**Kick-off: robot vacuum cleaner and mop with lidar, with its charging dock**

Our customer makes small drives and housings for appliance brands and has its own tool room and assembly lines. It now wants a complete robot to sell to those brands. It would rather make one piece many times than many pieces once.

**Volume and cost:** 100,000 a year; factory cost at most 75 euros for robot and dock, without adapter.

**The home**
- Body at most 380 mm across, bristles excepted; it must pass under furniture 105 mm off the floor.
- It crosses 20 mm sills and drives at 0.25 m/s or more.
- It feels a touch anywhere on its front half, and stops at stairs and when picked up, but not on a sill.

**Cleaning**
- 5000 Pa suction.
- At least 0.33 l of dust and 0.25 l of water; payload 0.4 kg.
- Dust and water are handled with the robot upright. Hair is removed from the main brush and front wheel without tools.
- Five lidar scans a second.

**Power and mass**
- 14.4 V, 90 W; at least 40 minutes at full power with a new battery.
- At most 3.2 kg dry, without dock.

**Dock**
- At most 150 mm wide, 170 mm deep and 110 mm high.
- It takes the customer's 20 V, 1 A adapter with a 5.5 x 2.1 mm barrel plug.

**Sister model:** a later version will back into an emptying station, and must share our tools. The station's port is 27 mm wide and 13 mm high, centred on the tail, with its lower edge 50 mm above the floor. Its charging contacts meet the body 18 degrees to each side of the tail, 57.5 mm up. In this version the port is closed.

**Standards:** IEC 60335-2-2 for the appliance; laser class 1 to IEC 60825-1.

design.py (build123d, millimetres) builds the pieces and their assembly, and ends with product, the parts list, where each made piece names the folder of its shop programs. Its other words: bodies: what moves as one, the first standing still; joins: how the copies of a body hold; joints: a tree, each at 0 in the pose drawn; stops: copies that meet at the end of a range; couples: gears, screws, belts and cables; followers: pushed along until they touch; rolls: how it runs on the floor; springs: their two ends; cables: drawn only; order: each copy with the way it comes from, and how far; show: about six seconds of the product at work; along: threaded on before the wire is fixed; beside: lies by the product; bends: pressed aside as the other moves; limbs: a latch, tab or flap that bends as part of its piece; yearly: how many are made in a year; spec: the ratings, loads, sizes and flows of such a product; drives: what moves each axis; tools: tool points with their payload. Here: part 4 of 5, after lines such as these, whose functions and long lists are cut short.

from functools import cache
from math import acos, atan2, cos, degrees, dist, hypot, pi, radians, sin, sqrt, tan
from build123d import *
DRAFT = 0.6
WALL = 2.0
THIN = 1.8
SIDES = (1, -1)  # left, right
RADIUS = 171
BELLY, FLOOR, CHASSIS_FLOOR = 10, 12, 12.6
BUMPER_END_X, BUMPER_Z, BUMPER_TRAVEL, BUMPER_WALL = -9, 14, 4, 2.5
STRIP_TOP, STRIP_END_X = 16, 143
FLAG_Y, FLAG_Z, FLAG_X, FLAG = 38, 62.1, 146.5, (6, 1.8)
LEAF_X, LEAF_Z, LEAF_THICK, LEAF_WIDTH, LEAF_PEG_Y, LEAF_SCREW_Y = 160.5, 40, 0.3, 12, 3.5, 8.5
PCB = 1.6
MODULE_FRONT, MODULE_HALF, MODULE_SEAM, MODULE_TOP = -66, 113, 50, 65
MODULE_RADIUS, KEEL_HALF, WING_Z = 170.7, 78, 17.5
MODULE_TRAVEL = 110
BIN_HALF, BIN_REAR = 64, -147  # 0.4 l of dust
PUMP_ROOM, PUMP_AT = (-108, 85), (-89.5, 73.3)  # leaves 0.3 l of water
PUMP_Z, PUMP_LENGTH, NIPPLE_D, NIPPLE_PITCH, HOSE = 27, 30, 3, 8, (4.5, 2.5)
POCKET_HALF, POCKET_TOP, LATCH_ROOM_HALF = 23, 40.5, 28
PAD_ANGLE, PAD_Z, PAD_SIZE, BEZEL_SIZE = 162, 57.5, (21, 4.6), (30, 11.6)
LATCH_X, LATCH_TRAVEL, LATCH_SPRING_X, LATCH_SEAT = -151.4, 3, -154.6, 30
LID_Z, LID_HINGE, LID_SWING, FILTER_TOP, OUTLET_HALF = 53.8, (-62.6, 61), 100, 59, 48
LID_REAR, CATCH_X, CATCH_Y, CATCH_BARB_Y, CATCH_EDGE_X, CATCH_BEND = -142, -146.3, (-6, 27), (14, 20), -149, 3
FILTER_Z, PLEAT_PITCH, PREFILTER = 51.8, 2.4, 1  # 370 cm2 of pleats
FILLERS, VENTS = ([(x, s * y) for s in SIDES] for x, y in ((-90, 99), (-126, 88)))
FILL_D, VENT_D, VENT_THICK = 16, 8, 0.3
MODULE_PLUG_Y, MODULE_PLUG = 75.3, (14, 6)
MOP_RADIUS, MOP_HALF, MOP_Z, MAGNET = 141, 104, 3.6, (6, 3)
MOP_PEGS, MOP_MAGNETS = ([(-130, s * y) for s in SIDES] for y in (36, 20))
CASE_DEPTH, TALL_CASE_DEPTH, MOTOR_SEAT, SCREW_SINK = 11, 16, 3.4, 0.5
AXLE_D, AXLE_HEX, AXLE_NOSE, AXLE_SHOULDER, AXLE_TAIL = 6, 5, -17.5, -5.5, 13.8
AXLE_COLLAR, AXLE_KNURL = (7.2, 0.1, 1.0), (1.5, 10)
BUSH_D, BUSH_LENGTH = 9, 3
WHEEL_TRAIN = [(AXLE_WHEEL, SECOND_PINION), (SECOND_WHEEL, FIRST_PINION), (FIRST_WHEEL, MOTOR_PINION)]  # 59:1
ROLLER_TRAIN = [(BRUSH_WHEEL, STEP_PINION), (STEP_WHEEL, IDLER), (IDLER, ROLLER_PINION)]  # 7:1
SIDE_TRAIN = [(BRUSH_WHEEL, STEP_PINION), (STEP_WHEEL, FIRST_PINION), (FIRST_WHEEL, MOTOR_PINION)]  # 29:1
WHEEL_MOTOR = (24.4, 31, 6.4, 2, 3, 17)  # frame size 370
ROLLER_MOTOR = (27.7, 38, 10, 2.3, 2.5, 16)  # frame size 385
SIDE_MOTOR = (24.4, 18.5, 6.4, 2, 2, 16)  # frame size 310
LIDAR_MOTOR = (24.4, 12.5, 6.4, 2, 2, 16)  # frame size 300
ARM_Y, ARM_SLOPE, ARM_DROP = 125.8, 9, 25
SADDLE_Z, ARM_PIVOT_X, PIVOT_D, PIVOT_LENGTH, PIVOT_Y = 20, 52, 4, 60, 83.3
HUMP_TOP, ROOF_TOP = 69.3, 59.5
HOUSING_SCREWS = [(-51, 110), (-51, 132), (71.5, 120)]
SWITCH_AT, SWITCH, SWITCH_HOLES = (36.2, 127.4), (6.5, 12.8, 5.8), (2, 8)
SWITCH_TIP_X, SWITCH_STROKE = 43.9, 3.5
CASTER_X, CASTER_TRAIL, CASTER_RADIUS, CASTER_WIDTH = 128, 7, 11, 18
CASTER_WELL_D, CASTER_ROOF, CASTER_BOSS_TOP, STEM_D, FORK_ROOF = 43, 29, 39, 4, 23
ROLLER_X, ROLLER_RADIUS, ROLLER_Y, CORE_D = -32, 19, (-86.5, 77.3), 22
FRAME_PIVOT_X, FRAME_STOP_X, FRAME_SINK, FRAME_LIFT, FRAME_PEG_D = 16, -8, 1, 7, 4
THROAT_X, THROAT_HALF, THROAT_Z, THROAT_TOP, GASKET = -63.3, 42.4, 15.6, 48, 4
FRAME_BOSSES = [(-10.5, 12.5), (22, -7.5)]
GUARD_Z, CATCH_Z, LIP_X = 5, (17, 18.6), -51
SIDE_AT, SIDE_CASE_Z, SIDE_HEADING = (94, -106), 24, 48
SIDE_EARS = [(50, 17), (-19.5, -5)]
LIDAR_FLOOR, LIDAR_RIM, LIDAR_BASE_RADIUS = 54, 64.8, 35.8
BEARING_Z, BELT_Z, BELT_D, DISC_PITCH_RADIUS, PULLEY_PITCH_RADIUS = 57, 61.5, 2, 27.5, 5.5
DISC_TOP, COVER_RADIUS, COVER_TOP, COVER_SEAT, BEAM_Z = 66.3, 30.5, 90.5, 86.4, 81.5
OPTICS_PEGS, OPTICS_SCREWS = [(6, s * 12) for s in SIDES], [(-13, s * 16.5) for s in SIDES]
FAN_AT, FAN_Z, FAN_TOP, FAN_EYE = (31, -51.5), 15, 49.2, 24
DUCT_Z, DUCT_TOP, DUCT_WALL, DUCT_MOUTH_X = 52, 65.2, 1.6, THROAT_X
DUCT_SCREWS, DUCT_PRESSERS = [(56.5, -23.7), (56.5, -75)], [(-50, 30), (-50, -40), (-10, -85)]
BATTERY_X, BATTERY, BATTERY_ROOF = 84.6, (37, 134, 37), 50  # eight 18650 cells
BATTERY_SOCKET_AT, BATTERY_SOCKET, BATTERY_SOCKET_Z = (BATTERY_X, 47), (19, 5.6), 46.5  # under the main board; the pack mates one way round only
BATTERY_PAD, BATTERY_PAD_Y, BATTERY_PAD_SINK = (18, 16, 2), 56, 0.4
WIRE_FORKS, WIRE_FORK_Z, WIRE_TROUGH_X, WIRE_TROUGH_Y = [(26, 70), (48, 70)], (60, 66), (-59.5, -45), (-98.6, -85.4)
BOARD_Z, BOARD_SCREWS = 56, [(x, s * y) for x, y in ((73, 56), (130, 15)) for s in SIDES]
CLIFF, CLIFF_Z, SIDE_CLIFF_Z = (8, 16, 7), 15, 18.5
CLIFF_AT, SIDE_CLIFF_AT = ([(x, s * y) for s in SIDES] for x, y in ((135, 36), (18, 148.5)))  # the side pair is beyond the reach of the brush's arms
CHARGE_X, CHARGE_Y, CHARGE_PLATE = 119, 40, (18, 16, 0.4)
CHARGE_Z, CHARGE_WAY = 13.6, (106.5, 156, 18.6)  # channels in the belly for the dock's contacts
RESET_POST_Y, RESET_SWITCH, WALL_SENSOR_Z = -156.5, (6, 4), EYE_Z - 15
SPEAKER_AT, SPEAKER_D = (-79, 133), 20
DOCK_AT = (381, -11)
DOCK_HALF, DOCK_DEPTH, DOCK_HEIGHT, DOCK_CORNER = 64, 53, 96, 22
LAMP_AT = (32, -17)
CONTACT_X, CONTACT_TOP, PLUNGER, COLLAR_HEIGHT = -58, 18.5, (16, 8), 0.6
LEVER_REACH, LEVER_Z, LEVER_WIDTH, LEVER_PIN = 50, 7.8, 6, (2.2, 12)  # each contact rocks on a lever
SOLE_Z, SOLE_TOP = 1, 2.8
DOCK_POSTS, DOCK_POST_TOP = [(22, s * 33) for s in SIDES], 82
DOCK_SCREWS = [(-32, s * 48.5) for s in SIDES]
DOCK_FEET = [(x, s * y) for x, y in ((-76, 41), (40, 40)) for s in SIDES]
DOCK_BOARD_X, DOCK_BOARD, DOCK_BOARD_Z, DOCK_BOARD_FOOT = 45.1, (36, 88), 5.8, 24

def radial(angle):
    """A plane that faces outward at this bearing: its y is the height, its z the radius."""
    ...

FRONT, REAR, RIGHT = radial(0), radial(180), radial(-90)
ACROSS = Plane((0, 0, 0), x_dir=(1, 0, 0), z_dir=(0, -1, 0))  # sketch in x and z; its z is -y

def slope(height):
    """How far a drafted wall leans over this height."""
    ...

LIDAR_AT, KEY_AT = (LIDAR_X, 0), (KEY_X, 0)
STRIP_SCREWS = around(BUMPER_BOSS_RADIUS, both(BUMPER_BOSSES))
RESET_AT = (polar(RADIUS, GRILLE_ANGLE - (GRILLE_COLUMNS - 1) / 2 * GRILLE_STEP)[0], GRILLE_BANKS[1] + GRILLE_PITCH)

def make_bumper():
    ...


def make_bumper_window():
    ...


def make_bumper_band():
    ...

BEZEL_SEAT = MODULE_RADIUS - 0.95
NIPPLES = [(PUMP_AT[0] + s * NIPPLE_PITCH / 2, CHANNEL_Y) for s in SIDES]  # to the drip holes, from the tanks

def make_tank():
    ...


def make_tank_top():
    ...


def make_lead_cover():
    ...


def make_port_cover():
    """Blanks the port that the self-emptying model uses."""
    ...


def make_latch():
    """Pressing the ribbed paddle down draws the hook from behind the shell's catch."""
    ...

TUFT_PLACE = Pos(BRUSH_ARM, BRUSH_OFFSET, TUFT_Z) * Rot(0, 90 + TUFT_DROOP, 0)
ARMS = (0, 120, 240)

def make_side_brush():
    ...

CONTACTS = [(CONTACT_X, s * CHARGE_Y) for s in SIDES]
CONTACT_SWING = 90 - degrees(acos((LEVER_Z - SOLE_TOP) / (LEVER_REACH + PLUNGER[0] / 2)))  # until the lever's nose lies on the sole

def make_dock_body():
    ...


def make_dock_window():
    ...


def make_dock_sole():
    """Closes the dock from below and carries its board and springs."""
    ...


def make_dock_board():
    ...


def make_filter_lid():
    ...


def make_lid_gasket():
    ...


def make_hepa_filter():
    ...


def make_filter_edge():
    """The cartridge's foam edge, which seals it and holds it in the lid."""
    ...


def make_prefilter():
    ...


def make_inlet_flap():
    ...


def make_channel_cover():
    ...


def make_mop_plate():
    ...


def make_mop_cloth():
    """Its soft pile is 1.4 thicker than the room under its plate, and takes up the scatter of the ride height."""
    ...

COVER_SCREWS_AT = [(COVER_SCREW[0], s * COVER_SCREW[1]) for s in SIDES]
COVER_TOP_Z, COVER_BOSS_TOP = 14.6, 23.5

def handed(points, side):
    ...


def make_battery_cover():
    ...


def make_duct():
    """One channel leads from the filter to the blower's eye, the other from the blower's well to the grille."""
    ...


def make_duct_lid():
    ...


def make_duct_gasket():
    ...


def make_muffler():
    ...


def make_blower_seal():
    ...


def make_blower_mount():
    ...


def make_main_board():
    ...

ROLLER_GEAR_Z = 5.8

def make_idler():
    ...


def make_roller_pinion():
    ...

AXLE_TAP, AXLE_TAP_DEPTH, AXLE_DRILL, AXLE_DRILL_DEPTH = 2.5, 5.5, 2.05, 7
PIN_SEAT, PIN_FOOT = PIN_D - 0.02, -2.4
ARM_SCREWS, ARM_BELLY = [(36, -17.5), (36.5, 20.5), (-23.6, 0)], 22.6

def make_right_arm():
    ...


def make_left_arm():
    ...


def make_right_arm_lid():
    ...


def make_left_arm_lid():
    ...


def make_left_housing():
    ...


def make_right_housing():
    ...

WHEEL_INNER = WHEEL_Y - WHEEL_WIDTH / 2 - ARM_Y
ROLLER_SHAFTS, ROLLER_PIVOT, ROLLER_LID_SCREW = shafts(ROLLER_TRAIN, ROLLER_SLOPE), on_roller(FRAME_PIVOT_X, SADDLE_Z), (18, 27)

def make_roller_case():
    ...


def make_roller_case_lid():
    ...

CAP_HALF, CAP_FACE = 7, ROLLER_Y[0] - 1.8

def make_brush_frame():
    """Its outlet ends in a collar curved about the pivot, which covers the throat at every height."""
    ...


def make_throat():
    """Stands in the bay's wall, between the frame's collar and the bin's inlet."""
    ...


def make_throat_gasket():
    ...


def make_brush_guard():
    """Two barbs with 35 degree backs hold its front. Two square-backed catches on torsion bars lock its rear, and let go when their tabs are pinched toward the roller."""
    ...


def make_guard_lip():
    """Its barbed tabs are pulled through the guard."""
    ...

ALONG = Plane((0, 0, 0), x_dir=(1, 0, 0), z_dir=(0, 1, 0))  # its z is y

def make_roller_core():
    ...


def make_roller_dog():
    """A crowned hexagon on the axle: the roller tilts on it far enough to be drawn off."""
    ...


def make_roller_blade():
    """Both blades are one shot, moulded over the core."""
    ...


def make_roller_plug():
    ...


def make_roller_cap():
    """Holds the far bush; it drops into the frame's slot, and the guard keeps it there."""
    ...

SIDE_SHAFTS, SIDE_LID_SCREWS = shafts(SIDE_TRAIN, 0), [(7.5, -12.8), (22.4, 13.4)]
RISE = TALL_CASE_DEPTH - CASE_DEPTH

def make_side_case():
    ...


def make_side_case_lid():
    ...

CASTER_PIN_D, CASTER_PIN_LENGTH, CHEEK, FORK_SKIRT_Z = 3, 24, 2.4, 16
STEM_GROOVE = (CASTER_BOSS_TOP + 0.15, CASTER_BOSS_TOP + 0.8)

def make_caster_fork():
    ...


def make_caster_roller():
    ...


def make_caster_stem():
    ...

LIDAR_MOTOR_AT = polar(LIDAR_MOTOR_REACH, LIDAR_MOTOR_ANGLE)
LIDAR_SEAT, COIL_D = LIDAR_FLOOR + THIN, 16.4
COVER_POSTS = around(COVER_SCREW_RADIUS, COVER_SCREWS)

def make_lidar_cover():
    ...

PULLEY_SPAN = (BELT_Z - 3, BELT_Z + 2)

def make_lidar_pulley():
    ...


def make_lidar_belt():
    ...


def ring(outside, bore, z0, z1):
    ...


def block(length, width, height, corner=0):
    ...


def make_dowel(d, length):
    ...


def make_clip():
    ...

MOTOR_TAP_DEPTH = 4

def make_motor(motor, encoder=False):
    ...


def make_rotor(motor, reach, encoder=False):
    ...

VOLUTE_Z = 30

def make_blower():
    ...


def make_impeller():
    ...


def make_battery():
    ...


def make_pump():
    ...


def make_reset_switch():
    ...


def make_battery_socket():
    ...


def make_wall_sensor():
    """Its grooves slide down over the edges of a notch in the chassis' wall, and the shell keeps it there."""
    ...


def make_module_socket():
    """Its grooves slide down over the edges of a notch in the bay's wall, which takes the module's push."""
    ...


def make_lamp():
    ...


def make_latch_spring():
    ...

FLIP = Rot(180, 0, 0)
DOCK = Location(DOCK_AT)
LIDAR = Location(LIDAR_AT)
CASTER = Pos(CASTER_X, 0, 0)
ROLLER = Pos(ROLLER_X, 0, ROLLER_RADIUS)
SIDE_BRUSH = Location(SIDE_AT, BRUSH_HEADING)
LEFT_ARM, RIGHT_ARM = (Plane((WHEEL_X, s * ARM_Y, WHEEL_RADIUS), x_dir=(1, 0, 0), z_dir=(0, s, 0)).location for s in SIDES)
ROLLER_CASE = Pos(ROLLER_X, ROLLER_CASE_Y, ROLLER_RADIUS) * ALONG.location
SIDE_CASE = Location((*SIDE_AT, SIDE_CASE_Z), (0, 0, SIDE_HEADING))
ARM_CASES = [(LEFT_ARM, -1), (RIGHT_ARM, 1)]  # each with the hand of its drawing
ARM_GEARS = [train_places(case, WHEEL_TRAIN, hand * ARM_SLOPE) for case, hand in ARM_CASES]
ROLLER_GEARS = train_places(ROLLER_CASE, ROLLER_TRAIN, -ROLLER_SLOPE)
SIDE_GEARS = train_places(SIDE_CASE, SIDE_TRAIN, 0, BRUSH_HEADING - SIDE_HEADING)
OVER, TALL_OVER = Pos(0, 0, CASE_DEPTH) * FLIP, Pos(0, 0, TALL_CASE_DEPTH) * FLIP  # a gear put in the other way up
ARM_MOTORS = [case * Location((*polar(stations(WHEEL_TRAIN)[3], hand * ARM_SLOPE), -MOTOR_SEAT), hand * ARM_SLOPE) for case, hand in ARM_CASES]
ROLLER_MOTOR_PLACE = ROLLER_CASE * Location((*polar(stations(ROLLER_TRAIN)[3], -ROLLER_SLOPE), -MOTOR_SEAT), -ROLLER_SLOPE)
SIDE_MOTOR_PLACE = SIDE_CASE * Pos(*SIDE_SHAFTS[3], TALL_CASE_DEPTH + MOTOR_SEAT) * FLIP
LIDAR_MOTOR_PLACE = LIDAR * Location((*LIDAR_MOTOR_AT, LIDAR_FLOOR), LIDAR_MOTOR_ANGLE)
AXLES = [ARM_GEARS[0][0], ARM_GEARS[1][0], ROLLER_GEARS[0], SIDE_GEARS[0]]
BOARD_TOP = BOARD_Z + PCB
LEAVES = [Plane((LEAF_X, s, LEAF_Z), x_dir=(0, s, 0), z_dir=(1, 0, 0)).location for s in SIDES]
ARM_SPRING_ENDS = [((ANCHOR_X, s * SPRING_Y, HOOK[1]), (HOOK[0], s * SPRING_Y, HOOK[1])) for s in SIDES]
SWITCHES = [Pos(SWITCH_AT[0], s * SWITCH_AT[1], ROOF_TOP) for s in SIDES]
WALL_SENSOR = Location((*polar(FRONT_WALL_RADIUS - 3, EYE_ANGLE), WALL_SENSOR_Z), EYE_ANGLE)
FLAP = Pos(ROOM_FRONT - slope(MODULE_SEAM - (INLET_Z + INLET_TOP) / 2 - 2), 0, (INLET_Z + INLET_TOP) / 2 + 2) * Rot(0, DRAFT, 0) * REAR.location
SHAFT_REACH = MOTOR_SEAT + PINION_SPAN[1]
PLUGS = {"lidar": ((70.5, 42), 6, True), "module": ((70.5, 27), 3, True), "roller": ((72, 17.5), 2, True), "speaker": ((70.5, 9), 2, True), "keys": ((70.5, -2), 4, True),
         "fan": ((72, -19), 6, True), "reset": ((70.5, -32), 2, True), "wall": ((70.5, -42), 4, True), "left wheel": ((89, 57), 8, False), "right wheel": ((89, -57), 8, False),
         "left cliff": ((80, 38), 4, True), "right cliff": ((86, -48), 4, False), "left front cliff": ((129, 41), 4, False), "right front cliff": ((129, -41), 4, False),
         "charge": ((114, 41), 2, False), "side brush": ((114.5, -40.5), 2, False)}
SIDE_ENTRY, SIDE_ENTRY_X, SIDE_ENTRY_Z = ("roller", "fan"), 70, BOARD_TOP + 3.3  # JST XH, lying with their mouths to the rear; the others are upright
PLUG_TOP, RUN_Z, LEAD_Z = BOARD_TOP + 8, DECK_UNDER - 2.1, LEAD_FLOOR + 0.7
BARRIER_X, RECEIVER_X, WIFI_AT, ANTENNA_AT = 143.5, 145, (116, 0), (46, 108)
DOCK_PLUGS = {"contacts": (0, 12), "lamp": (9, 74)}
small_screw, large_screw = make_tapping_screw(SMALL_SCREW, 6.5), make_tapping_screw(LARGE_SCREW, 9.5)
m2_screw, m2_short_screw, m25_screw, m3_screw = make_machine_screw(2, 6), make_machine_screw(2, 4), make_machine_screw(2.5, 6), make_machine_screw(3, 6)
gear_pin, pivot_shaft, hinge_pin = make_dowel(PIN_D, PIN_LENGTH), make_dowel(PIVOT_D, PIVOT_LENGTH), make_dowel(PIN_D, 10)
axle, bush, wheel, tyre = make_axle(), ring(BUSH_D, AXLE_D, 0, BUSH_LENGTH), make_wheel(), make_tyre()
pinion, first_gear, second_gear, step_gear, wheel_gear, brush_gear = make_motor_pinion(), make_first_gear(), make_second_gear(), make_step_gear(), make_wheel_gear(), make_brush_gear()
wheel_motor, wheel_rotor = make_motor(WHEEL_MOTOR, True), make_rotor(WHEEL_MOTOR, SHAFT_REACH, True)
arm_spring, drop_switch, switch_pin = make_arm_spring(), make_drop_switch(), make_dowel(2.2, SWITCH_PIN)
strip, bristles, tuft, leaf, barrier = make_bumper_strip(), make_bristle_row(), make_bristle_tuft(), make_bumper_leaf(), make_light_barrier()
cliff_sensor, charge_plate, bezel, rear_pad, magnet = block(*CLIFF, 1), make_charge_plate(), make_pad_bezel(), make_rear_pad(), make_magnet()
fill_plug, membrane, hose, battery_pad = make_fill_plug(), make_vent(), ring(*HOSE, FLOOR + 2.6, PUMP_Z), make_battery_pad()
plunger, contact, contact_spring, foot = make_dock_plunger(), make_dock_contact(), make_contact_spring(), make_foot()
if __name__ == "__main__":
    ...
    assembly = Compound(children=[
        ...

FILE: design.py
        *[LIDAR * Pos(*p, DISC_TOP - THIN) * FLIP * m2_screw for p in OPTICS_SCREWS],  # Optics screw
        LIDAR * make_lidar_cover(),  # Lidar cover-1
        *[LIDAR * Pos(*p, COVER_SEAT + 1.6) * small_screw for p in COVER_POSTS],  # Lidar cover screw
        LIDAR * ring(COIL_D, 5, BEARING_Z, BEARING_Z + 6.5),  # Fixed coil-1
        LIDAR * ring(COIL_D, 5, DISC_TOP - THIN, DISC_TOP),  # Turning coil-1
        LIDAR_MOTOR_PLACE * make_motor(LIDAR_MOTOR),  # Lidar motor-1
        LIDAR_MOTOR_PLACE * make_rotor(LIDAR_MOTOR, PULLEY_SPAN[1] - LIDAR_FLOOR),  # Lidar rotor-1
        *[LIDAR_MOTOR_PLACE * Pos(0, s * LIDAR_MOTOR[5] / 2, THIN) * m2_short_screw for s in SIDES],  # Lidar motor screw
        LIDAR * Location(LIDAR_MOTOR_AT) * make_lidar_pulley(),  # Lidar pulley-1
        LIDAR * make_lidar_belt(),  # Lidar belt-1

        Location() * make_bumper(),  # Bumper-1
        Location() * make_bumper_window(),  # Bumper window-1
        Location() * make_bumper_band(),  # Bumper band-1
        *[place * strip for place in (Location(), Pos(0, 0, BUMPER_Z + STRIP_TOP) * FLIP)],  # Bumper strip
        *[Pos(*p, BUMPER_Z) * FLIP * small_screw for p in STRIP_SCREWS],  # Strip screw
        *[place * leaf for place in LEAVES],  # Bumper leaf
        *[FRONT.location * Pos(s * LEAF_SCREW_Y, LEAF_Z, LEAF_X + LEAF_THICK) * small_screw for s in SIDES],  # Leaf screw

        LEFT_ARM * make_left_arm(),  # Left arm-1
        RIGHT_ARM * make_right_arm(),  # Right arm-1
        LEFT_ARM * make_left_arm_lid(),  # Left arm lid-1
        RIGHT_ARM * make_right_arm_lid(),  # Right arm lid-1
        *[case * Pos(*p, CASE_DEPTH + THIN) * small_screw for case, hand in ARM_CASES for p in handed(ARM_SCREWS, hand)],  # Arm screw
        *[place * wheel_motor for place in ARM_MOTORS],  # Wheel motor
        *[place * wheel_rotor for place in ARM_MOTORS],  # Wheel rotor
        *[place * Pos(0, s * WHEEL_MOTOR[5] / 2, MOTOR_SEAT - SCREW_SINK) * m3_screw for place in ARM_MOTORS for s in SIDES],  # Wheel motor screw
        *[place * pinion for place in (ARM_GEARS[0][3], ARM_GEARS[1][3], SIDE_GEARS[3] * TALL_OVER)],  # Motor pinion
        *[place * first_gear for place in (ARM_GEARS[0][2], ARM_GEARS[1][2], SIDE_GEARS[2] * TALL_OVER)],  # First gear
        *[gears[1] * OVER * second_gear for gears in ARM_GEARS],  # Second gear
        *[gears[0] * Pos(0, 0, AXLE_COLLAR[2]) * wheel_gear for gears in ARM_GEARS],  # Wheel gear
        *[place * Pos(0, 0, PIN_FOOT) * gear_pin for place in (*ARM_GEARS[0][1:3], *ARM_GEARS[1][1:3], *ROLLER_GEARS[1:3], SIDE_GEARS[1], SIDE_GEARS[2] * Pos(0, 0, RISE))],  # Gear pin
        *[place * axle for place in AXLES],  # Axle
        *[place * Pos(0, 0, -BUSH_LENGTH) * bush for place in AXLES],  # Front bush
        *[place * Pos(0, 0, CASE_DEPTH) * bush for place in AXLES],  # Tail bush
        *[gears[0] * wheel for gears in ARM_GEARS],  # Wheel
        *[gears[0] * tyre for gears in ARM_GEARS],  # Tyre
        *[gears[0] * Pos(0, 0, WHEEL_INNER + 1.5) * FLIP * m25_screw for gears in ARM_GEARS],  # Wheel screw
        *[Pos(ARM_PIVOT_X, s * PIVOT_Y, SADDLE_Z) * Rot(-s * 90, 0, 0) * pivot_shaft for s in SIDES],  # Pivot shaft
        Location() * make_left_housing(),  # Left housing-1
        Location() * make_right_housing(),  # Right housing-1
        *[Pos(*p, SADDLE_Z + WALL) * large_screw for s in SIDES for p in handed(HOUSING_SCREWS, s)],  # Housing screw
        *[Pos(*rear) * FRONT.location * arm_spring for rear, _ in ARM_SPRING_ENDS],  # Arm spring
        *[place * drop_switch for place in SWITCHES],  # Drop switch
        *[place * Pos(SWITCH_TIP_X - SWITCH_AT[0], 0, SWITCH[2] / 2) * REAR.location * switch_pin for place in SWITCHES],  # Switch plunger

        CASTER * make_caster_fork(),  # Caster fork-1
        CASTER * make_caster_stem(),  # Caster stem-1
        CASTER * Pos(0, 0, STEM_GROOVE[0]) * make_clip(),  # Caster clip-1
        CASTER * Pos(-CASTER_TRAIL, 0, CASTER_RADIUS) * ALONG.location * make_caster_roller(),  # Caster roller-1
        CASTER * Pos(-CASTER_TRAIL, -CASTER_PIN_LENGTH / 2, CASTER_RADIUS) * ALONG.location * make_dowel(CASTER_PIN_D, CASTER_PIN_LENGTH),  # Caster pin-1

        Location() * make_brush_frame(),  # Brush frame-1
        Location() * make_throat(),  # Throat-1
        Pos(THROAT_X, 0, 0) * REAR.location * make_throat_gasket(),  # Throat gasket-1
        Location() * make_brush_guard(),  # Brush guard-1
        Pos(LIP_X - 0.5, 0, 0) * FRONT.location * make_guard_lip(),  # Guard lip-1
        ROLLER_CASE * make_roller_case(),  # Roller case-1
        ROLLER_CASE * make_roller_case_lid(),  # Roller case lid-1
        *[ROLLER_CASE * Pos(*p, CASE_DEPTH + THIN) * small_screw for p in handed([ROLLER_LID_SCREW, *FRAME_BOSSES], -1)],  # Roller case screw
        ROLLER_MOTOR_PLACE * make_motor(ROLLER_MOTOR),  # Roller motor-1
        ROLLER_MOTOR_PLACE * make_rotor(ROLLER_MOTOR, SHAFT_REACH),  # Roller rotor-1
        *[ROLLER_MOTOR_PLACE * Pos(0, s * ROLLER_MOTOR[5] / 2, MOTOR_SEAT - SCREW_SINK) * m25_screw for s in SIDES],  # Roller motor screw
        ROLLER_GEARS[3] * make_roller_pinion(),  # Roller pinion-1
        ROLLER_GEARS[2] * make_idler(),  # Idler-1
        *[place * step_gear for place in (ROLLER_GEARS[1], SIDE_GEARS[1] * OVER)],  # Step gear
        *[place * brush_gear for place in (ROLLER_GEARS[0] * Pos(0, 0, ROLLER_GEAR_Z), SIDE_GEARS[0] * Pos(0, 0, AXLE_COLLAR[2]))],  # Brush gear
        ROLLER_GEARS[0] * make_roller_dog(),  # Roller dog-1
        ROLLER_GEARS[0] * Pos(0, 0, AXLE_NOSE - 1.6) * FLIP * m25_screw,  # Dog screw-1
        ROLLER * make_roller_core(),  # Roller core-1
        ROLLER * make_roller_blade(),  # Roller blade-1
        *[ROLLER * Rot(0, a, 0) * bristles for a in (90, 270)],  # Bristle row
        ROLLER * Pos(0, ROLLER_Y[0], 0) * ALONG.location * make_roller_plug(),  # Roller plug-1
        ROLLER * Pos(0, CAP_FACE, 0) * ACROSS.location * make_roller_cap(),  # Roller cap-1
        ROLLER * Pos(0, CAP_FACE, 0) * ACROSS.location * bush,  # Cap bush-1

        SIDE_CASE * make_side_case(),  # Side case-1
        SIDE_CASE * make_side_case_lid(),  # Side case lid-1
        *[SIDE_CASE * Pos(*p, TALL_CASE_DEPTH + THIN) * small_screw for p in SIDE_LID_SCREWS + SIDE_EARS],  # Side case screw
        SIDE_MOTOR_PLACE * make_motor(SIDE_MOTOR),  # Side motor-1
        SIDE_MOTOR_PLACE * make_rotor(SIDE_MOTOR, SHAFT_REACH),  # Side rotor-1
        *[SIDE_MOTOR_PLACE * Pos(0, s * SIDE_MOTOR[5] / 2, MOTOR_SEAT - SCREW_SINK) * m2_screw for s in SIDES],  # Side motor screw
        SIDE_BRUSH * make_side_brush(),  # Side brush-1
        *[SIDE_BRUSH * Rot(0, 0, a) * TUFT_PLACE * tuft for a in ARMS],  # Bristle tuft
        SIDE_BRUSH * Pos(0, 0, SIDE_CASE_Z + AXLE_NOSE - 1.6) * FLIP * m25_screw,  # Side brush screw-1

        Location(FAN_AT) * make_blower_mount(),  # Blower mount-1
        Location(FAN_AT) * make_blower(),  # Blower-1
        Location(FAN_AT) * make_impeller(),  # Impeller-1
        Pos(*FAN_AT, FAN_TOP) * make_blower_seal(),  # Blower seal-1
        Location() * make_duct(),  # Duct-1
        Location() * make_duct_lid(),  # Duct lid-1
        Pos(DUCT_MOUTH_X + slope(6), 0, 0) * REAR.location * make_duct_gasket(),  # Duct gasket-1
        Pos(-27, -83, DUCT_Z + DUCT_WALL) * make_muffler(),  # Muffler-1
        *[Pos(*p, DUCT_Z + DUCT_WALL) * small_screw for p in DUCT_SCREWS],  # Duct screw

        Pos(BATTERY_X, 0, BATTERY_ROOF - BATTERY[2]) * make_battery(),  # Battery-1
        *[Pos(BATTERY_X, s * BATTERY_PAD_Y, FLOOR - BATTERY_PAD_SINK) * battery_pad for s in SIDES],  # Battery pad
        *[Pos(BATTERY_X, s * BATTERY[1] / 2, BATTERY_ROOF - BATTERY[2] / 2) * radial(s * 90).location * battery_pad for s in SIDES],  # Battery pad
        Location(BATTERY_SOCKET_AT) * make_battery_socket(),  # Battery socket-1
        Location() * make_battery_cover(),  # Battery cover-1
        *[Pos(*p, COVER_TOP_Z - 1.8) * FLIP * large_screw for p in COVER_SCREWS_AT],  # Battery screw
        Pos(0, 0, BOARD_Z) * make_main_board(),  # Main board-1
        *[Pos(*p, BOARD_TOP) * small_screw for p in BOARD_SCREWS],  # Board screw
        *[Pos(BARRIER_X, s * FLAG_Y, BOARD_TOP) * barrier for s in SIDES],  # Light barrier
        Pos(RECEIVER_X, 0, BOARD_TOP) * block(5, 16, 7, 1),  # Dock receiver-1
        Pos(*ANTENNA_AT, ROOF_TOP) * block(30, 12, 0.3, 1),  # Antenna-1
        *[Pos(*p, CLIFF_Z) * cliff_sensor for p in CLIFF_AT],  # Cliff sensor
        *[Location((*p, SIDE_CLIFF_Z), 90) * cliff_sensor for p in SIDE_CLIFF_AT],  # Cliff sensor
        WALL_SENSOR * make_wall_sensor(),  # Wall sensor-1
        Pos(RESET_AT[0], RESET_POST_Y + slope(RESET_AT[1] - BELLY), RESET_AT[1]) * Rot(-DRAFT, 0, 0) * RIGHT.location * make_reset_switch(),  # Reset switch-1
        *[Pos(CHARGE_X, s * CHARGE_Y, CHARGE_Z) * charge_plate for s in SIDES],  # Charge plate
        Pos(*SPEAKER_AT, 20) * ring(SPEAKER_D, 2, 0, 4),  # Speaker-1
        Pos(MODULE_FRONT + 3, MODULE_PLUG_Y, MODULE_SEAM - MODULE_PLUG[1]) * make_module_socket(),  # Module socket-1

        Location() * make_tank(),  # Tank-1
        Location() * make_tank_top(),  # Tank top-1
        Location() * make_channel_cover(),  # Channel cover-1
        Location() * make_port_cover(),  # Port cover-1
        *[radial(s * PAD_ANGLE).location * Pos(0, PAD_Z, BEZEL_SEAT) * bezel for s in SIDES],  # Pad bezel
        *[radial(s * PAD_ANGLE).location * Pos(0, PAD_Z, BEZEL_SEAT + 1) * rear_pad for s in SIDES],  # Rear pad
        Location() * make_latch(),  # Latch-1
        Pos(LATCH_SPRING_X, 0, WING_Z) * make_latch_spring(),  # Latch spring-1
        Location() * make_filter_lid(),  # Filter lid-1
        *[Pos(LID_HINGE[0], s * (BIN_HALF + 2.8), LID_HINGE[1]) * Rot(s * 90, 0, 0) * hinge_pin for s in SIDES],  # Hinge pin
        Pos(0, 0, MODULE_SEAM + THIN) * make_lid_gasket(),  # Lid gasket-1
        Location() * make_hepa_filter(),  # HEPA filter-1
        Location() * make_filter_edge(),  # Filter edge-1
        Pos(0, 0, FILTER_Z - PREFILTER) * make_prefilter(),  # Prefilter-1
        FLAP * make_inlet_flap(),  # Inlet flap-1
        *[Pos(*p, MODULE_TOP) * fill_plug for p in FILLERS],  # Fill plug
        *[Pos(*p, MODULE_TOP - VENT_THICK) * membrane for p in VENTS],  # Vent membrane
        Pos(0, 0, MODULE_TOP - 1.5) * make_lead_cover(),  # Lead cover-1
        Pos(*PUMP_AT, PUMP_Z) * make_pump(),  # Pump-1
        *[Location(p) * hose for p in NIPPLES],  # Hose
        Pos(MODULE_FRONT - 2, MODULE_PLUG_Y, MODULE_SEAM - MODULE_PLUG[1]) * block(4, *MODULE_PLUG),  # Module plug-1
        Location() * make_mop_plate(),  # Mop plate-1
        *[Pos(*p, BELLY) * magnet for p in MOP_MAGNETS],  # Tank magnet
        *[Pos(*p, BELLY - MAGNET[1]) * magnet for p in MOP_MAGNETS],  # Mop magnet
        Location() * make_mop_cloth(),  # Mop cloth-1

        DOCK * make_dock_body(),  # Dock body-1
        DOCK * make_dock_window(),  # Dock window-1
        DOCK * make_dock_sole(),  # Dock sole-1
        *[DOCK * Pos(*p, DOCK_POST_TOP - WALL) * FLIP * large_screw for p in DOCK_POSTS],  # Tower screw
        *[DOCK * Pos(*p, 3.4) * FLIP * small_screw for p in DOCK_SCREWS],  # Ramp screw
        *[DOCK * Location(p) * plunger for p in CONTACTS],  # Dock plunger
        *[DOCK * Location(p) * contact for p in CONTACTS],  # Dock contact
        *[DOCK * Pos(*p, SOLE_TOP) * contact_spring for p in CONTACTS],  # Contact spring
        DOCK * Pos(DOCK_BOARD_X, 0, DOCK_BOARD_Z) * REAR.location * make_dock_board(),  # Dock board-1
        DOCK * Pos(*LAMP_AT, DOCK_HEIGHT - WALL) * make_lamp(),  # Lamp-1
        *[DOCK * Pos(*p, SOLE_Z) * foot for p in DOCK_FEET],  # Foot
    ])


# ---------------------------------------------------------------- product

X, Y, Z = [1, 0, 0], [0, 1, 0], [0, 0, 1]
BACK, ACROSS_Y, DOWN = [-1, 0, 0], [0, -1, 0], [0, 0, -1]
BODY_GREY, BLACK, SMOKED, WHITE = "#303134 plastic", "#141415 plastic", "#232426 smoked translucent plastic", "white plastic"
POWER, SENSOR = "red black", "red black white yellow"  # cores of a lead
FAN_RPM = 40000  # 92 m/s at the tips of the 44 mm impeller
BLOWER = f"brushless blower motor 14.4 V 60 W, 5000 Pa, {FAN_RPM} rpm, with driver and ball bearings"
HANDS = [("left", "Left", 1, 1), ("right", "Right", 2, -1)]  # name, piece's name, number of its copies, side


def made(name, material, finish, **more):
    return {name: {"folder": name.lower().replace(" ", "_"), "material": material, "finish": finish, **more}}


def bought(names, what, **more):
    return {name: {"bought": what, **more} for name in names.split(", ")}


def motor_unit(name, what, motor, grams):
    holes_in_face = [{"male": False, "d": motor[4], "pitch": {2: 0.4, 2.5: 0.45, 3: 0.5}[motor[4]], "from": [0, s * motor[5] / 2, 0], "to": [0, s * motor[5] / 2, -MOTOR_TAP_DEPTH]} for s in SIDES]
    return {**bought(f"{name} motor", what, finish="zinc steel", material="steel", grams=grams - 2, threads=holes_in_face),
            **bought(f"{name} rotor", what, finish="steel", material="steel")}


def copies(name, first, last=None):
    """Names of copies: 1 to first, or first to last."""
    return [f"{name}-{k}" for k in (range(1, first + 1) if last is None else range(first, last + 1))]


def ones(names):
    return [f"{name}-1" for name in names.split(", ")]


def spot(place, *point):
    return [round(v, 3) for v in (place * Pos(*(point or (0, 0, 0)))).position]


def put(what, way=None, travel=40, **more):
    return {"put": [what] if isinstance(what, str) else what, **({"from": way, "travel": travel} if way else {}), **more}


def group(name, *steps):
    return {"group": name, "steps": list(steps)}


def hinge(name, on, at, axis, **more):
    return {"name": name, "type": "hinge", "on": on, "moves": name, "at": list(at), "axis": axis, **more}


def slide(name, on, at, axis, travel, **more):
    return {"name": name, "type": "slide", "on": on, "moves": name, "at": list(at), "axis": axis, "range": travel, **more}


def geared(joints, gears, train):
    """Each shaft of a train follows the one nearer the output."""
    return [{"follows": joints[k + 1], "drive": joints[k], "ratio": -wheel[1] / pinion[1], "between": [gears[k + 1], gears[k]]} for k, (wheel, pinion) in enumerate(train)]


def wheel_joints(hand):
    return [f"{hand} {shaft}" for shaft in ("wheel", "second gear", "first gear", "wheel rotor")]


ROLLER_JOINTS = ["main brush", "roller step gear", "idler", "roller rotor"]
SIDE_JOINTS = ["side brush", "side step gear", "side first gear", "side rotor"]
DOCK_FIXED = ones("Dock body, Dock window, Dock sole, Dock board, Lamp") + copies("Tower screw", 2) + copies("Ramp screw", 2) + copies("Contact spring", 2) + copies("Foot", 4)
DOCK_MOVING = [[f"Dock plunger-{n}", f"Dock contact-{n}"] for n in (1, 2)]

def wheel_steps(hand, piece, n, side):
    out, inward = [0, side, 0], [0, -side, 0]
    return [group(f"{hand} axle", put(f"Axle-{n}"), put(f"Wheel gear-{n}", out)),
            group(f"{hand} lid", put(f"{piece} arm lid-1"), put(f"Tail bush-{n}", inward)),
            group(f"{hand} tyre", put(f"Wheel-{n}"), put(f"Tyre-{n}", in_place="poured")),  # moulded on
            group(f"{hand} motor", put([f"Wheel motor-{n}", f"Wheel rotor-{n}"])),
            group(f"{hand} drive", put(f"{piece} arm-1"), put([f"Front bush-{n}", *copies("Gear pin", 2 * n - 1, 2 * n)], out), put(f"@{hand} motor", inward),
                  put(copies("Wheel motor screw", 2 * n - 1, 2 * n), out), put(f"Motor pinion-{n}", out), put(f"@{hand} axle", out), put(f"First gear-{n}", out), put(f"Second gear-{n}", out),
                  put(f"@{hand} lid", out), put(copies("Arm screw", 3 * n - 2, 3 * n), out), put(f"Pivot shaft-{n}", out, 70), put(f"@{hand} tyre", inward, 60), put(f"Wheel screw-{n}", inward)),
            put(f"@{hand} drive", Z, 80), put(f"{piece} housing-1", Z, 80), put(copies("Housing screw", 3 * n - 2, 3 * n), Z, 70),
            put([f"Drop switch-{n}", f"Switch plunger-{n}"], Z), put(f"Arm spring-{n}", Z)]


def route(corners, widest=12):
    """Points along straight runs and the widest bends that fit between them."""
    corners = [Vector(corner) for corner in corners]
    points = corners[:1]
    for k, (a, b, c) in enumerate(zip(corners, corners[1:], corners[2:])):
        run = min((a - b).length / (2 if k else 1), (c - b).length / (2 if k < len(corners) - 3 else 1), widest)
        back, on = (a - b).normalized(), (c - b).normalized()
        bend = [b + back * run, b + (back + on).normalized() * run * tan(radians(180 - back.get_angle(on)) / 4), b + on * run]
        points += [p for p in bend if min((p - points[-1]).length, (p - corners[-1]).length) > 1.5]
    return points + corners[-1:]


def cable(d, finish, points, body, start):
    """start: the moving body that the first two points ride on."""
    return {"d": d, "finish": finish, "through": [[start if start and k < 2 else body, [round(v, 2) for v in p]] for k, p in enumerate(points)]}


def lead(d, colour, *corners, body="chassis", start=None, widest=12):
    """A single core, pulled straight between its bends."""
    bends = route(corners, widest)
    points = [a + (b - a) * k / steps for a, b in zip(bends, bends[1:]) for steps in [int((b - a).length / 8) + 1] for k in range(steps)]
    return cable(d, f"{colour} plastic", points + bends[-1:], body, start)


def ribbon(d, colours, row, pitch, *corners, body="chassis", start=None):
    """Cores side by side, which fan out to the pins of their plug at the end."""
    points, across, shifts, colours = route(corners), Vector(row), [], colours.split()
    for k in reversed(range(len(points))):
        way = (points[min(k + 1, len(points) - 1)] - points[max(k - 1, 0)]).normalized()
        across = (across - way * across.dot(way)).normalized()
        shifts.insert(0, across * (1.1 * d + (pitch - 1.1 * d) * max(1 - len(shifts) / 4, 0)))
    return [cable(d, f"{colour} plastic", [p + shift * (n - (len(colours) - 1) / 2) for p, shift in zip(points, shifts)], body, start) for n, colour in enumerate(colours)]


def turn_z(d):
    """The height at which a core turns down into an upright plug."""
    return max(RUN_Z, PLUG_TOP + 3 * d)


def round_housing(side, lane, z):
    """From low beside a wheel housing, under its spring, round its rear corner and up to the deck."""
    return [(-52 - lane, side * 146, z), (-52 - lane, side * 135, RUN_Z)]


def in_trough(lane):
    """Along the trough on the duct's lid."""
    x, y = sum(WIRE_TROUGH_X) / 2 - lane, sum(WIRE_TROUGH_Y) / 2 + lane
    return [(x, y, RUN_Z), (28, y, RUN_Z)]


def in_forks(aside, z):
    return [(x + dx, y + aside, z) for (x, y), dx in zip(WIRE_FORKS, (-12, 8))]


def harness(d, colours, name, *corners, along=0, pitch=2, start=None):
    """Cores that run under the deck and drop into a plug of the main board."""
    (x, y), _, upright = PLUGS[name]
    at = (x, y + along) if upright else (x + along, y)
    entry = [(SIDE_ENTRY_X - 11, y, SIDE_ENTRY_Z), (SIDE_ENTRY_X, y, SIDE_ENTRY_Z)] if name in SIDE_ENTRY else [(*at, turn_z(d)), (*at, PLUG_TOP)]
    return ribbon(d, colours, Y if upright else X, pitch, *corners, *entry, start=start)


def in_dock(*points):
    return [(DOCK_AT[0] + x, DOCK_AT[1] + y, z) for x, y, z in points]


def dock_plug(name, height, aside=0):
    return DOCK_BOARD_X - PCB - height, aside - DOCK_PLUGS[name][0], DOCK_BOARD_Z + DOCK_PLUGS[name][1]


product = {
    "name": "Robot vacuum and mop with lidar, and its charging dock",
    "yearly": 100000,
    "pieces": {
        **made("Chassis", "PC-ABS", BLACK), **made("Upper shell", "PC-ABS", BODY_GREY), **made("Top plate", "PC", "#4b4c4f plastic"),
        **made("Key rim", "ABS", "chrome"), **made("Key", "PC", "#47484b plastic"), **made("Key board", "FR4", "green"),
        **made("Turret guard", "PC-ABS", "#1d1d1f plastic"), **made("Turret cap", "aluminium 5052-H32", "#77787a aluminium"),
        **made("Lidar base", "ABS", BLACK), **made("Lidar disc", "ABS", BLACK), **made("Lidar cover", "ABS", BLACK), **made("Lidar pulley", "acetal (POM)", WHITE),
        **made("Bumper", "PC-ABS", BODY_GREY), **made("Bumper window", "PC", BLACK), **made("Bumper band", "rubber EPDM", "black rubber"), **made("Bumper strip", "ABS", BLACK),
        **made("Bumper leaf", "stainless spring steel 301", "stainless steel", flexible=True),
        **{k: v for hand in ("Left", "Right") for part, material in (("arm", "PA6-GF30"), ("arm lid", "PA6-GF30"), ("housing", "ABS")) for k, v in made(f"{hand} {part}", material, BLACK).items()},
        **made("Motor pinion", "acetal (POM)", WHITE), **made("First gear", "PA6", "#e6dfc8 plastic"), **made("Second gear", "acetal (POM)", WHITE), **made("Wheel gear", "PA6", "#e6dfc8 plastic"),
        **made("Roller pinion", "acetal (POM)", WHITE), **made("Idler", "PA6", "#e6dfc8 plastic"), **made("Step gear", "acetal (POM)", WHITE), **made("Brush gear", "PA6", "#e6dfc8 plastic"),
        **made("Axle", "cold-heading steel C10C", "zinc steel", threads=[{"male": False, "d": AXLE_TAP, "pitch": 0.45, "from": [0, 0, AXLE_NOSE], "to": [0, 0, AXLE_NOSE + AXLE_TAP_DEPTH]}]),
        **made("Wheel", "ABS", BLACK), **made("Tyre", "TPU", "dark grey rubber"),
        **made("Caster fork", "acetal (POM)", BLACK), **made("Caster roller", "PA6", "#1d1d1f plastic"), **made("Caster stem", "cold-heading steel C10C", "zinc steel"),
        **made("Brush frame", "ABS", BLACK), **made("Throat", "ABS", BLACK), **made("Throat gasket", "foam", "dark grey foam"),
        **made("Brush guard", "ABS", "#55565a plastic"), **made("Guard lip", "rubber EPDM", "grey rubber"),
        **made("Roller case", "PA6-GF30", BLACK), **made("Roller case lid", "PA6-GF30", BLACK), **made("Roller core", "ABS", "#55565a plastic"), **made("Roller blade", "TPE", "grey rubber"),
        **made("Roller dog", "acetal (POM)", WHITE), **made("Roller plug", "acetal (POM)", BLACK), **made("Roller cap", "acetal (POM)", BLACK),
        **made("Side case", "ABS", BLACK), **made("Side case lid", "ABS", BLACK), **made("Side brush", "TPU", BODY_GREY),
        **made("Blower mount", "rubber EPDM", "black rubber"), **made("Blower seal", "foam", "dark grey foam"), **made("Duct", "ABS", BLACK), **made("Duct lid", "ABS", BLACK),
        **made("Duct gasket", "foam", "dark grey foam"), **made("Muffler", "foam", "dark grey foam"),
        **made("Battery cover", "ABS V0", BLACK), **made("Battery pad", "foam", "black foam"), **made("Main board", "FR4", "green"), **made("Charge plate", "brass C260", "nickel"),
        **made("Tank", "PC", SMOKED), **made("Tank top", "PC", SMOKED), **made("Channel cover", "PC", SMOKED), **made("Port cover", "ABS", BLACK),
        **made("Pad bezel", "ABS", "#1d1d1f plastic"), **made("Rear pad", "brass C260", "nickel"), **made("Latch", "acetal (POM)", "#6a6b6e plastic"),
        **made("Latch spring", "stainless steel 304", "stainless steel"), **made("Arm spring", "spring steel", "zinc steel"), **made("Contact spring", "stainless steel 304", "stainless steel"),
        **made("Filter lid", "ABS", "#55565a plastic"), **made("Lid gasket", "foam", "dark grey foam"), **made("Prefilter", "foam", "black foam"), **made("Inlet flap", "rubber EPDM", "black rubber"),
        **made("Fill plug", "silicone", "grey rubber"), **made("Lead cover", "rubber EPDM", "black rubber"), **made("Mop plate", "ABS", BLACK),
        **made("Mop cloth", "felt", "grey felt"),
        **made("Dock body", "ABS", BODY_GREY), **made("Dock window", "PC", "#060607 plastic"), **made("Dock sole", "ABS", BLACK), **made("Dock board", "FR4", "green"),
        **made("Dock plunger", "ABS", BLACK), **made("Dock contact", "phosphor bronze", "nickel"),
        **bought("Shell screw, Housing screw, Battery screw, Tower screw", "TAPPING 2.9x9.5"),
        **bought("Key screw, Turret screw, Lidar screw, Lidar cover screw, Strip screw, Leaf screw, Arm screw, Roller case screw, Side case screw, Duct screw, Board screw, Ramp screw", "TAPPING 2.2x6.5"),
        # The metric screws come with a locking patch on their thread
        **bought("Wheel motor screw", "ISO7045 M3x6"), **bought("Wheel screw, Roller motor screw, Dog screw, Side brush screw", "ISO7045 M2.5x6"),
        **bought("Side motor screw, Optics screw", "ISO7045 M2x6"), **bought("Lidar motor screw", "ISO7045 M2x4"),
        **bought("Gear pin", "ISO2338 2x16"), **bought("Pivot shaft", "ISO2338 4x60"), **bought("Caster clip", "DIN6799 3.2"),
        **bought("Hinge pin", "knurled pin 2 x 10", finish="stainless steel", material="stainless steel 304"),
        **bought("Caster pin", "plain pin 3 x 24", finish="stainless steel", material="stainless steel 304"),
        **bought("Bearing inner ring, Bearing outer ring", "BEARING 6804"),
        **bought("Front bush, Tail bush, Cap bush", "oiled sintered bronze bush 6 x 9 x 3", finish="bronze", material="sintered bronze", grams=0.7),
        **motor_unit("Wheel", "brushed DC motor 370, 14.4 V 6 W, 5200 rpm, with Hall encoder and knurled shaft", WHEEL_MOTOR, 58),
        **motor_unit("Roller", "brushed DC motor 385, 14.4 V 15 W, 9300 rpm, with knurled shaft", ROLLER_MOTOR, 80),
        **motor_unit("Side", "brushed DC motor 310, 14.4 V 1.5 W, 5200 rpm, with knurled shaft", SIDE_MOTOR, 30),
        **motor_unit("Lidar", "brushed DC motor 300, 5 V 0.4 W, 1500 rpm, with knurled shaft", LIDAR_MOTOR, 22),
        **bought("Blower", BLOWER, finish=BLACK, material="PBT-GF30", grams=140),
        **bought("Impeller", BLOWER, finish="grey plastic", material="PBT-GF30", grams=30),
        **bought("Lidar optics", "laser triangulation head, class 1, powered through the coils", finish=BLACK, material="PC", grams=28,
                 threads=[{"male": False, "d": 2, "pitch": 0.4, "from": [*p, DISC_TOP], "to": [*p, DISC_TOP + 6]} for p in OPTICS_SCREWS]),
        **bought("Fixed coil, Turning coil", "inductive coupler 5 V 1 W with optical data link", finish="copper", material="copper"),
        **bought("Lidar belt", "round rubber belt 2 x 195", finish="black rubber", material="rubber", grams=1),  # stretched to 210
        **bought("Drop switch", "long-stroke detector switch 30 V 0.1 A", finish=BLACK, material="PBT-GF30", grams=1), **bought("Switch plunger", "long-stroke detector switch 30 V 0.1 A", finish="red plastic", material="acetal (POM)", grams=0.1),
        **bought("Bristle row", "row of nylon bristle tufts", finish="black plastic", material="PA6", grams=2, flexible=True),
        **bought("Bristle tuft", "tuft of 0.2 mm nylon bristles", finish="#3a3a3c plastic", material="PA6", grams=0.3, flexible=True),
        **bought("Battery", "lithium-ion battery pack 4S2P 14.4 V 5200 mAh with protection board, thermistor and seven-way receptacle", finish="blue plastic", material="PVC", grams=400),
        **bought("Battery socket", "seven-blade battery connector, 2.5 mm pitch, 30 V, 5 A a blade", finish=BLACK, material="PBT-GF30", grams=1.5),
        **bought("Reset switch", "tact switch 6 x 6, 12 V 50 mA", finish=BLACK, material="PBT-GF30", grams=0.3),
        **bought("Light barrier", "slotted light barrier 3.3 V", finish=BLACK, material="PC", grams=0.6), **bought("Angle sensor", "small slotted light barrier 3.3 V", finish=BLACK, material="PC", grams=0.3),
        **bought("Dock receiver", "twin infrared receiver 38 kHz 3.3 V", finish=BLACK, material="PC", grams=1),
        **bought("Cliff sensor", "infrared cliff sensor 3.3 V", finish=BLACK, material="PC", grams=3), **bought("Wall sensor", "infrared wall sensor 3.3 V", finish=BLACK, material="PC", grams=5),
        **bought("Antenna", "2.4 GHz film antenna with coaxial lead", finish=BLACK, material="PET"),
        **bought("Speaker", "speaker 20 mm 8 ohm 1 W", finish=BLACK, material="steel", grams=5),
        **bought("Module socket", "four-pin spring contact block 24 V 2 A", finish=BLACK, material="PBT-GF30", grams=1.5), **bought("Module plug", "four-pad contact block 24 V 2 A", finish=BLACK, material="PBT-GF30", grams=1),
        **bought("Pump", "diaphragm water pump 12 V 1 W with anti-drip valve", finish=WHITE, material="ABS", grams=16),
        **bought("Hose", "silicone hose 2.5 x 4.5", finish="clear", material="silicone"), **bought("Vent membrane", "vent membrane 8 mm on a self-adhesive PET ring", finish=WHITE, material="PET"),
        **bought("HEPA filter", "washable H13 filter cartridge with foam edge", finish=WHITE, material="ABS", grams=21),
        **bought("Filter edge", "washable H13 filter cartridge with foam edge", finish="dark grey foam", material="foam"),
        **bought("Lamp", "white indicator LED 3 mm, low dome, 20 mA", finish=WHITE, material="PC", grams=0.1), **bought("Foot", "FOOT 10x1"), **bought("Tank magnet, Mop magnet", "MAGNET 6x3"),
    },
    "bodies": {
        "chassis": ["Chassis-1"],
        **{name: members for hand, piece, n, _ in HANDS for name, members in {
            f"{hand} arm": [f"{piece} arm-1", f"{piece} arm lid-1", f"Wheel motor-{n}", f"Front bush-{n}", f"Tail bush-{n}", f"Pivot shaft-{n}",
                            *copies("Arm screw", 3 * n - 2, 3 * n), *copies("Wheel motor screw", 2 * n - 1, 2 * n), *copies("Gear pin", 2 * n - 1, 2 * n)],
            f"{hand} wheel": [f"{part}-{n}" for part in ("Axle", "Wheel gear", "Wheel", "Tyre", "Wheel screw")],
            f"{hand} second gear": [f"Second gear-{n}"], f"{hand} first gear": [f"First gear-{n}"], f"{hand} wheel rotor": [f"Wheel rotor-{n}", f"Motor pinion-{n}"],
            f"{hand} drop switch": [f"Switch plunger-{n}"], f"{hand} dock contact": DOCK_MOVING[n - 1]}.items()},
        "caster swivel": ones("Caster fork, Caster stem, Caster clip, Caster pin"), "caster roller": ["Caster roller-1"],
        "brush frame": ones("Brush frame, Brush guard, Guard lip, Roller case, Roller case lid, Roller motor, Roller cap, Cap bush")
        + ["Front bush-3", "Tail bush-3", *copies("Gear pin", 5, 6), *copies("Roller case screw", 3), *copies("Roller motor screw", 2)],
        "main brush": ["Axle-3", *ones("Brush gear, Roller dog, Dog screw, Roller core, Roller plug, Roller blade"), *copies("Bristle row", 2)],
        "roller step gear": ["Step gear-1"], "idler": ["Idler-1"], "roller rotor": ones("Roller rotor, Roller pinion"),
        "side brush": ["Axle-4", "Brush gear-2", *ones("Side brush, Side brush screw"), *copies("Bristle tuft", 3)],
        "side step gear": ["Step gear-2"], "side first gear": ["First gear-3"], "side rotor": ["Side rotor-1", "Motor pinion-3"],
        "lidar": ones("Lidar disc, Bearing outer ring, Lidar optics, Angle sensor, Lidar cover, Turning coil") + copies("Lidar cover screw", 3) + copies("Optics screw", 2),
        "lidar rotor": ones("Lidar rotor, Lidar pulley"),
        "fan": ["Impeller-1"],
        "bumper": ones("Bumper, Bumper window, Bumper band") + copies("Bumper strip", 2) + copies("Strip screw", 6),
        "module": ones("Tank, Tank top, Channel cover, Port cover, Latch spring, Lid gasket, Inlet flap, Lead cover, Pump, Module plug, Mop plate, Mop cloth")
        + [copy for name in ("Pad bezel", "Rear pad", "Fill plug", "Vent membrane", "Hose", "Tank magnet", "Mop magnet") for copy in copies(name, 2)],
        "latch": ["Latch-1"], "filter lid": ones("Filter lid, HEPA filter, Filter edge, Prefilter") + copies("Hinge pin", 2),
    },
    "joins": [
        *[[a + "-1", b + "-1", how] for a, b, how in (
            ("Top plate", "Upper shell", "glue"), ("Turret cap", "Turret guard", "glue"),  # double-sided tape
            ("Key rim", "Upper shell", "glue"), ("Key", "Key rim", "glue"),
            ("Bearing inner ring", "Lidar base", "glue"), ("Bearing outer ring", "Lidar disc", "glue"), ("Fixed coil", "Lidar base", "glue"),
            ("Turning coil", "Lidar disc", "glue"), ("Angle sensor", "Lidar disc", "glue"), ("Lidar pulley", "Lidar rotor", "press"), ("Bumper window", "Bumper", "glue"), ("Bumper band", "Bumper", "glue"),
            ("Caster stem", "Caster fork", "press"), ("Caster pin", "Caster fork", "snap"), ("Caster clip", "Caster stem", "snap"),
            ("Throat", "Chassis", "glue"), ("Throat gasket", "Throat", "glue"), ("Brush guard", "Brush frame", "snap"), ("Guard lip", "Brush guard", "snap"), ("Roller blade", "Roller core", "overmould"), ("Roller pinion", "Roller rotor", "press"),
            ("Roller plug", "Roller core", "press"), ("Cap bush", "Roller cap", "press"), ("Blower mount", "Chassis", "press"), ("Blower", "Blower mount", "press"), ("Blower seal", "Blower", "glue"),
            ("Duct gasket", "Duct", "glue"), ("Muffler", "Duct", "glue"), ("Dock receiver", "Main board", "solder"),
            ("Antenna", "Left housing", "glue"), ("Speaker", "Chassis", "glue"), ("Module socket", "Chassis", "glue"),
            ("Battery socket", "Main board", "solder"), ("Reset switch", "Chassis", "glue"),
            ("Duct lid", "Duct", "weld"), ("Tank top", "Tank", "weld"), ("Channel cover", "Tank", "weld"),  # ultrasonic, along the lids' energy directors
            ("Port cover", "Tank top", "glue"), ("Lid gasket", "Tank top", "glue"), ("Lead cover", "Tank top", "glue"), ("Pump", "Tank", "glue"), ("Module plug", "Tank", "glue"),
            ("Inlet flap", "Tank", "glue"),  # along its top strip alone
            ("Mop cloth", "Mop plate", "glue"),  # the hook tape is glued, and the cloth peels off it
            ("Filter edge", "Filter lid", "press"), ("Prefilter", "HEPA filter", "glue"), ("Dock window", "Dock body", "glue"), ("Lamp", "Dock body", "glue"), ("Dock board", "Dock sole", "glue"))],
        *[join for _, piece, n, _ in HANDS for join in (
            [f"Pivot shaft-{n}", f"{piece} arm-1", "press"], [f"Wheel gear-{n}", f"Axle-{n}", "press"], [f"Tyre-{n}", f"Wheel-{n}", "overmould"], [f"Motor pinion-{n}", f"Wheel rotor-{n}", "press"],
            [f"Drop switch-{n}", f"{piece} housing-1", "press"], [f"Brush gear-{n}", f"Axle-{n + 2}", "press"],
            [f"Battery pad-{n}", "Battery cover-1", "glue"], [f"Battery pad-{n + 2}", "Battery-1", "glue"],  # self-adhesive
            [f"Bristle row-{n}", "Roller core-1", "glue"],
            [f"Fill plug-{n}", "Tank top-1", "press"], [f"Vent membrane-{n}", "Tank top-1", "glue"], [f"Hose-{n}", "Tank-1", "press"], [f"Hose-{n}", "Pump-1", "press"],
            [f"Light barrier-{n}", "Main board-1", "solder"], [f"Charge plate-{n}", "Chassis-1", "glue"], [f"Pad bezel-{n}", "Tank top-1", "glue"], [f"Rear pad-{n}", f"Pad bezel-{n}", "glue"],
            [f"Tank magnet-{n}", "Tank-1", "glue"], [f"Mop magnet-{n}", "Mop plate-1", "glue"], [f"Mop magnet-{n}", f"Tank magnet-{n}", "magnet"],
            [f"Hinge pin-{n}", "Filter lid-1", "press"], [f"Dock contact-{n}", f"Dock plunger-{n}", "glue"], [f"Contact spring-{n}", "Dock sole-1", "press"])],
        # bushes and pins are also trapped endwise between case and lid
        *[join for k, case in enumerate(("Left arm", "Right arm", "Roller case", "Side case"), 1) for join in (
            [f"Front bush-{k}", f"{case}-1", "press"], [f"Tail bush-{k}", f"{case} lid-1", "press"], [f"Gear pin-{2 * k - 1}", f"{case}-1", "press"], [f"Gear pin-{2 * k}", f"{case}-1", "press"])],
        ["Motor pinion-3", "Side rotor-1", "press"],
        *[[tuft, "Side brush-1", "overmould"] for tuft in copies("Bristle tuft", 3)],
        *[[sensor, "Chassis-1", "glue"] for sensor in copies("Cliff sensor", 4)],
        *[[foot, "Dock sole-1", "glue"] for foot in copies("Foot", 4)],
    ],
    "joints": [
        *[joint for hand, _, n, side in HANDS for joint in (
            hinge(f"{hand} arm", "chassis", (ARM_PIVOT_X, side * ARM_Y, SADDLE_Z), ACROSS_Y, range=[0, ARM_DROP], lifted=True),
            *[hinge(name, f"{hand} arm", spot(place), Y) for name, place in zip(wheel_joints(hand), ARM_GEARS[n - 1])],
            slide(f"{hand} drop switch", "chassis", spot(SWITCHES[n - 1], 0, 0, SWITCH[2] / 2), X, [-SWITCH_STROKE, 0]),
            hinge(f"{hand} dock contact", "chassis", spot(DOCK, CONTACT_X + LEVER_REACH, side * CHARGE_Y, LEVER_Z), ACROSS_Y, range=[0, CONTACT_SWING]))],
        hinge("caster swivel", "chassis", (CASTER_X, 0, CASTER_ROOF), Z), hinge("caster roller", "caster swivel", (CASTER_X - CASTER_TRAIL, 0, CASTER_RADIUS), Y),
        hinge("brush frame", "chassis", (FRAME_PIVOT_X, 0, SADDLE_Z), Y, range=[-FRAME_SINK, FRAME_LIFT], lifted=True),  # the floor carries it, a degree above its lower stop
        *[hinge(name, "brush frame", spot(place), Y) for name, place in zip(ROLLER_JOINTS, ROLLER_GEARS)],
        *[hinge(name, "chassis", spot(place), Z) for name, place in zip(SIDE_JOINTS, SIDE_GEARS)],
        hinge("lidar", "chassis", (*LIDAR_AT, BELT_Z), Z), hinge("lidar rotor", "chassis", spot(LIDAR_MOTOR_PLACE), Z), hinge("fan", "chassis", (*FAN_AT, VOLUTE_Z), Z),
        slide("bumper", "chassis", (RADIUS, 0, LEAF_Z), X, [-BUMPER_TRAVEL, 0]),  # a knock on one side also skews it in its slots
        slide("module", "chassis", (MODULE_FRONT, 0, WING_Z), X, [-MODULE_TRAVEL, 0], comes_out=True, after={"latch": -LATCH_TRAVEL}, holds_by=["Latch-1", "Upper shell-1"]),
        slide("latch", "module", (LATCH_X, 0, POCKET_TOP), Z, [-LATCH_TRAVEL, 0]),
        hinge("filter lid", "module", (LID_HINGE[0], 0, LID_HINGE[1]), Y, range=[0, LID_SWING], after={"latch": -LATCH_TRAVEL, "module": -MODULE_TRAVEL - 50, "lid catch": CATCH_BEND},
              holds_by=ones("Filter lid, Tank top")),
    ],
    "stops": [
        *[stop for hand, piece, n, _ in HANDS for stop in (
            {"joint": f"{hand} arm", "at": 0, "between": [f"{piece} arm lid-1", f"{piece} housing-1"]}, {"joint": f"{hand} arm", "at": ARM_DROP, "between": [f"{piece} arm lid-1", "Chassis-1"]},
            {"joint": f"{hand} dock contact", "at": 0, "between": [f"Dock plunger-{n}", "Dock body-1"]}, {"joint": f"{hand} dock contact", "at": CONTACT_SWING, "between": [f"Dock plunger-{n}", "Dock sole-1"]})],
        {"joint": "brush frame", "at": -FRAME_SINK, "between": ones("Brush frame, Chassis")}, {"joint": "brush frame", "at": FRAME_LIFT, "between": ones("Brush frame, Right housing")},
        *[{"joint": "bumper", "at": at, "between": ones("Bumper strip, Chassis")} for at in (0, -BUMPER_TRAVEL)],
        {"joint": "module", "at": 0, "between": ones("Tank, Chassis")}, {"joint": "filter lid", "at": LID_SWING, "between": ones("Filter lid, Tank top")},
        {"joint": "latch", "at": 0, "between": ones("Latch, Tank top")}, {"joint": "latch", "at": -LATCH_TRAVEL, "between": ones("Latch, Tank")},
    ],
    "couples": [
        *[couple for hand, _, n, _ in HANDS for couple in geared(wheel_joints(hand), [f"{gear}-{n}" for gear in ("Wheel gear", "Second gear", "First gear", "Motor pinion")], WHEEL_TRAIN)],
        *geared(ROLLER_JOINTS, ones("Brush gear, Step gear, Idler, Roller pinion"), ROLLER_TRAIN),
        *geared(SIDE_JOINTS, ["Brush gear-2", "Step gear-2", "First gear-3", "Motor pinion-3"], SIDE_TRAIN),
        {"follows": "lidar rotor", "drive": "lidar", "between": ones("Lidar pulley, Lidar disc"), "belt": "Lidar belt-1"},
    ],
    "followers": [{"joint": f"{hand} drop switch", "between": [f"Switch plunger-{n}", f"{piece} arm lid-1"], "toward": 1} for hand, piece, n, _ in HANDS],
    "drives": [
        *[{"joint": f"{hand} wheel", "by": [f"Wheel motor-{n}", f"Wheel rotor-{n}"], "rated": 0.25, "peak": 0.6, "speed": 520} for hand, _, n, _ in HANDS],
        {"joint": "main brush", "by": ones("Roller motor, Roller rotor"), "rated": 0.08, "peak": 0.25, "speed": 7800},
        {"joint": "side brush", "by": ones("Side motor, Side rotor"), "rated": 0.035, "peak": 0.1, "speed": 1080},
        {"joint": "lidar", "by": ones("Lidar motor, Lidar rotor"), "rated": 0.004, "peak": 0.01, "speed": 1800},
        {"joint": "fan", "by": ones("Blower, Impeller"), "rated": 0.011, "peak": 0.02, "speed": 6 * FAN_RPM},
    ],
    "tools": [{"on": "Tank-1", "at": [-105, 0, 30], "payload_kg": 0.4}],
    "rolls": {"along": X, "wheels": [["left wheel", "Tyre-1"], ["right wheel", "Tyre-2"], ["caster roller", "Caster roller-1"]]},
    "beside": DOCK_FIXED + DOCK_MOVING[0] + DOCK_MOVING[1],
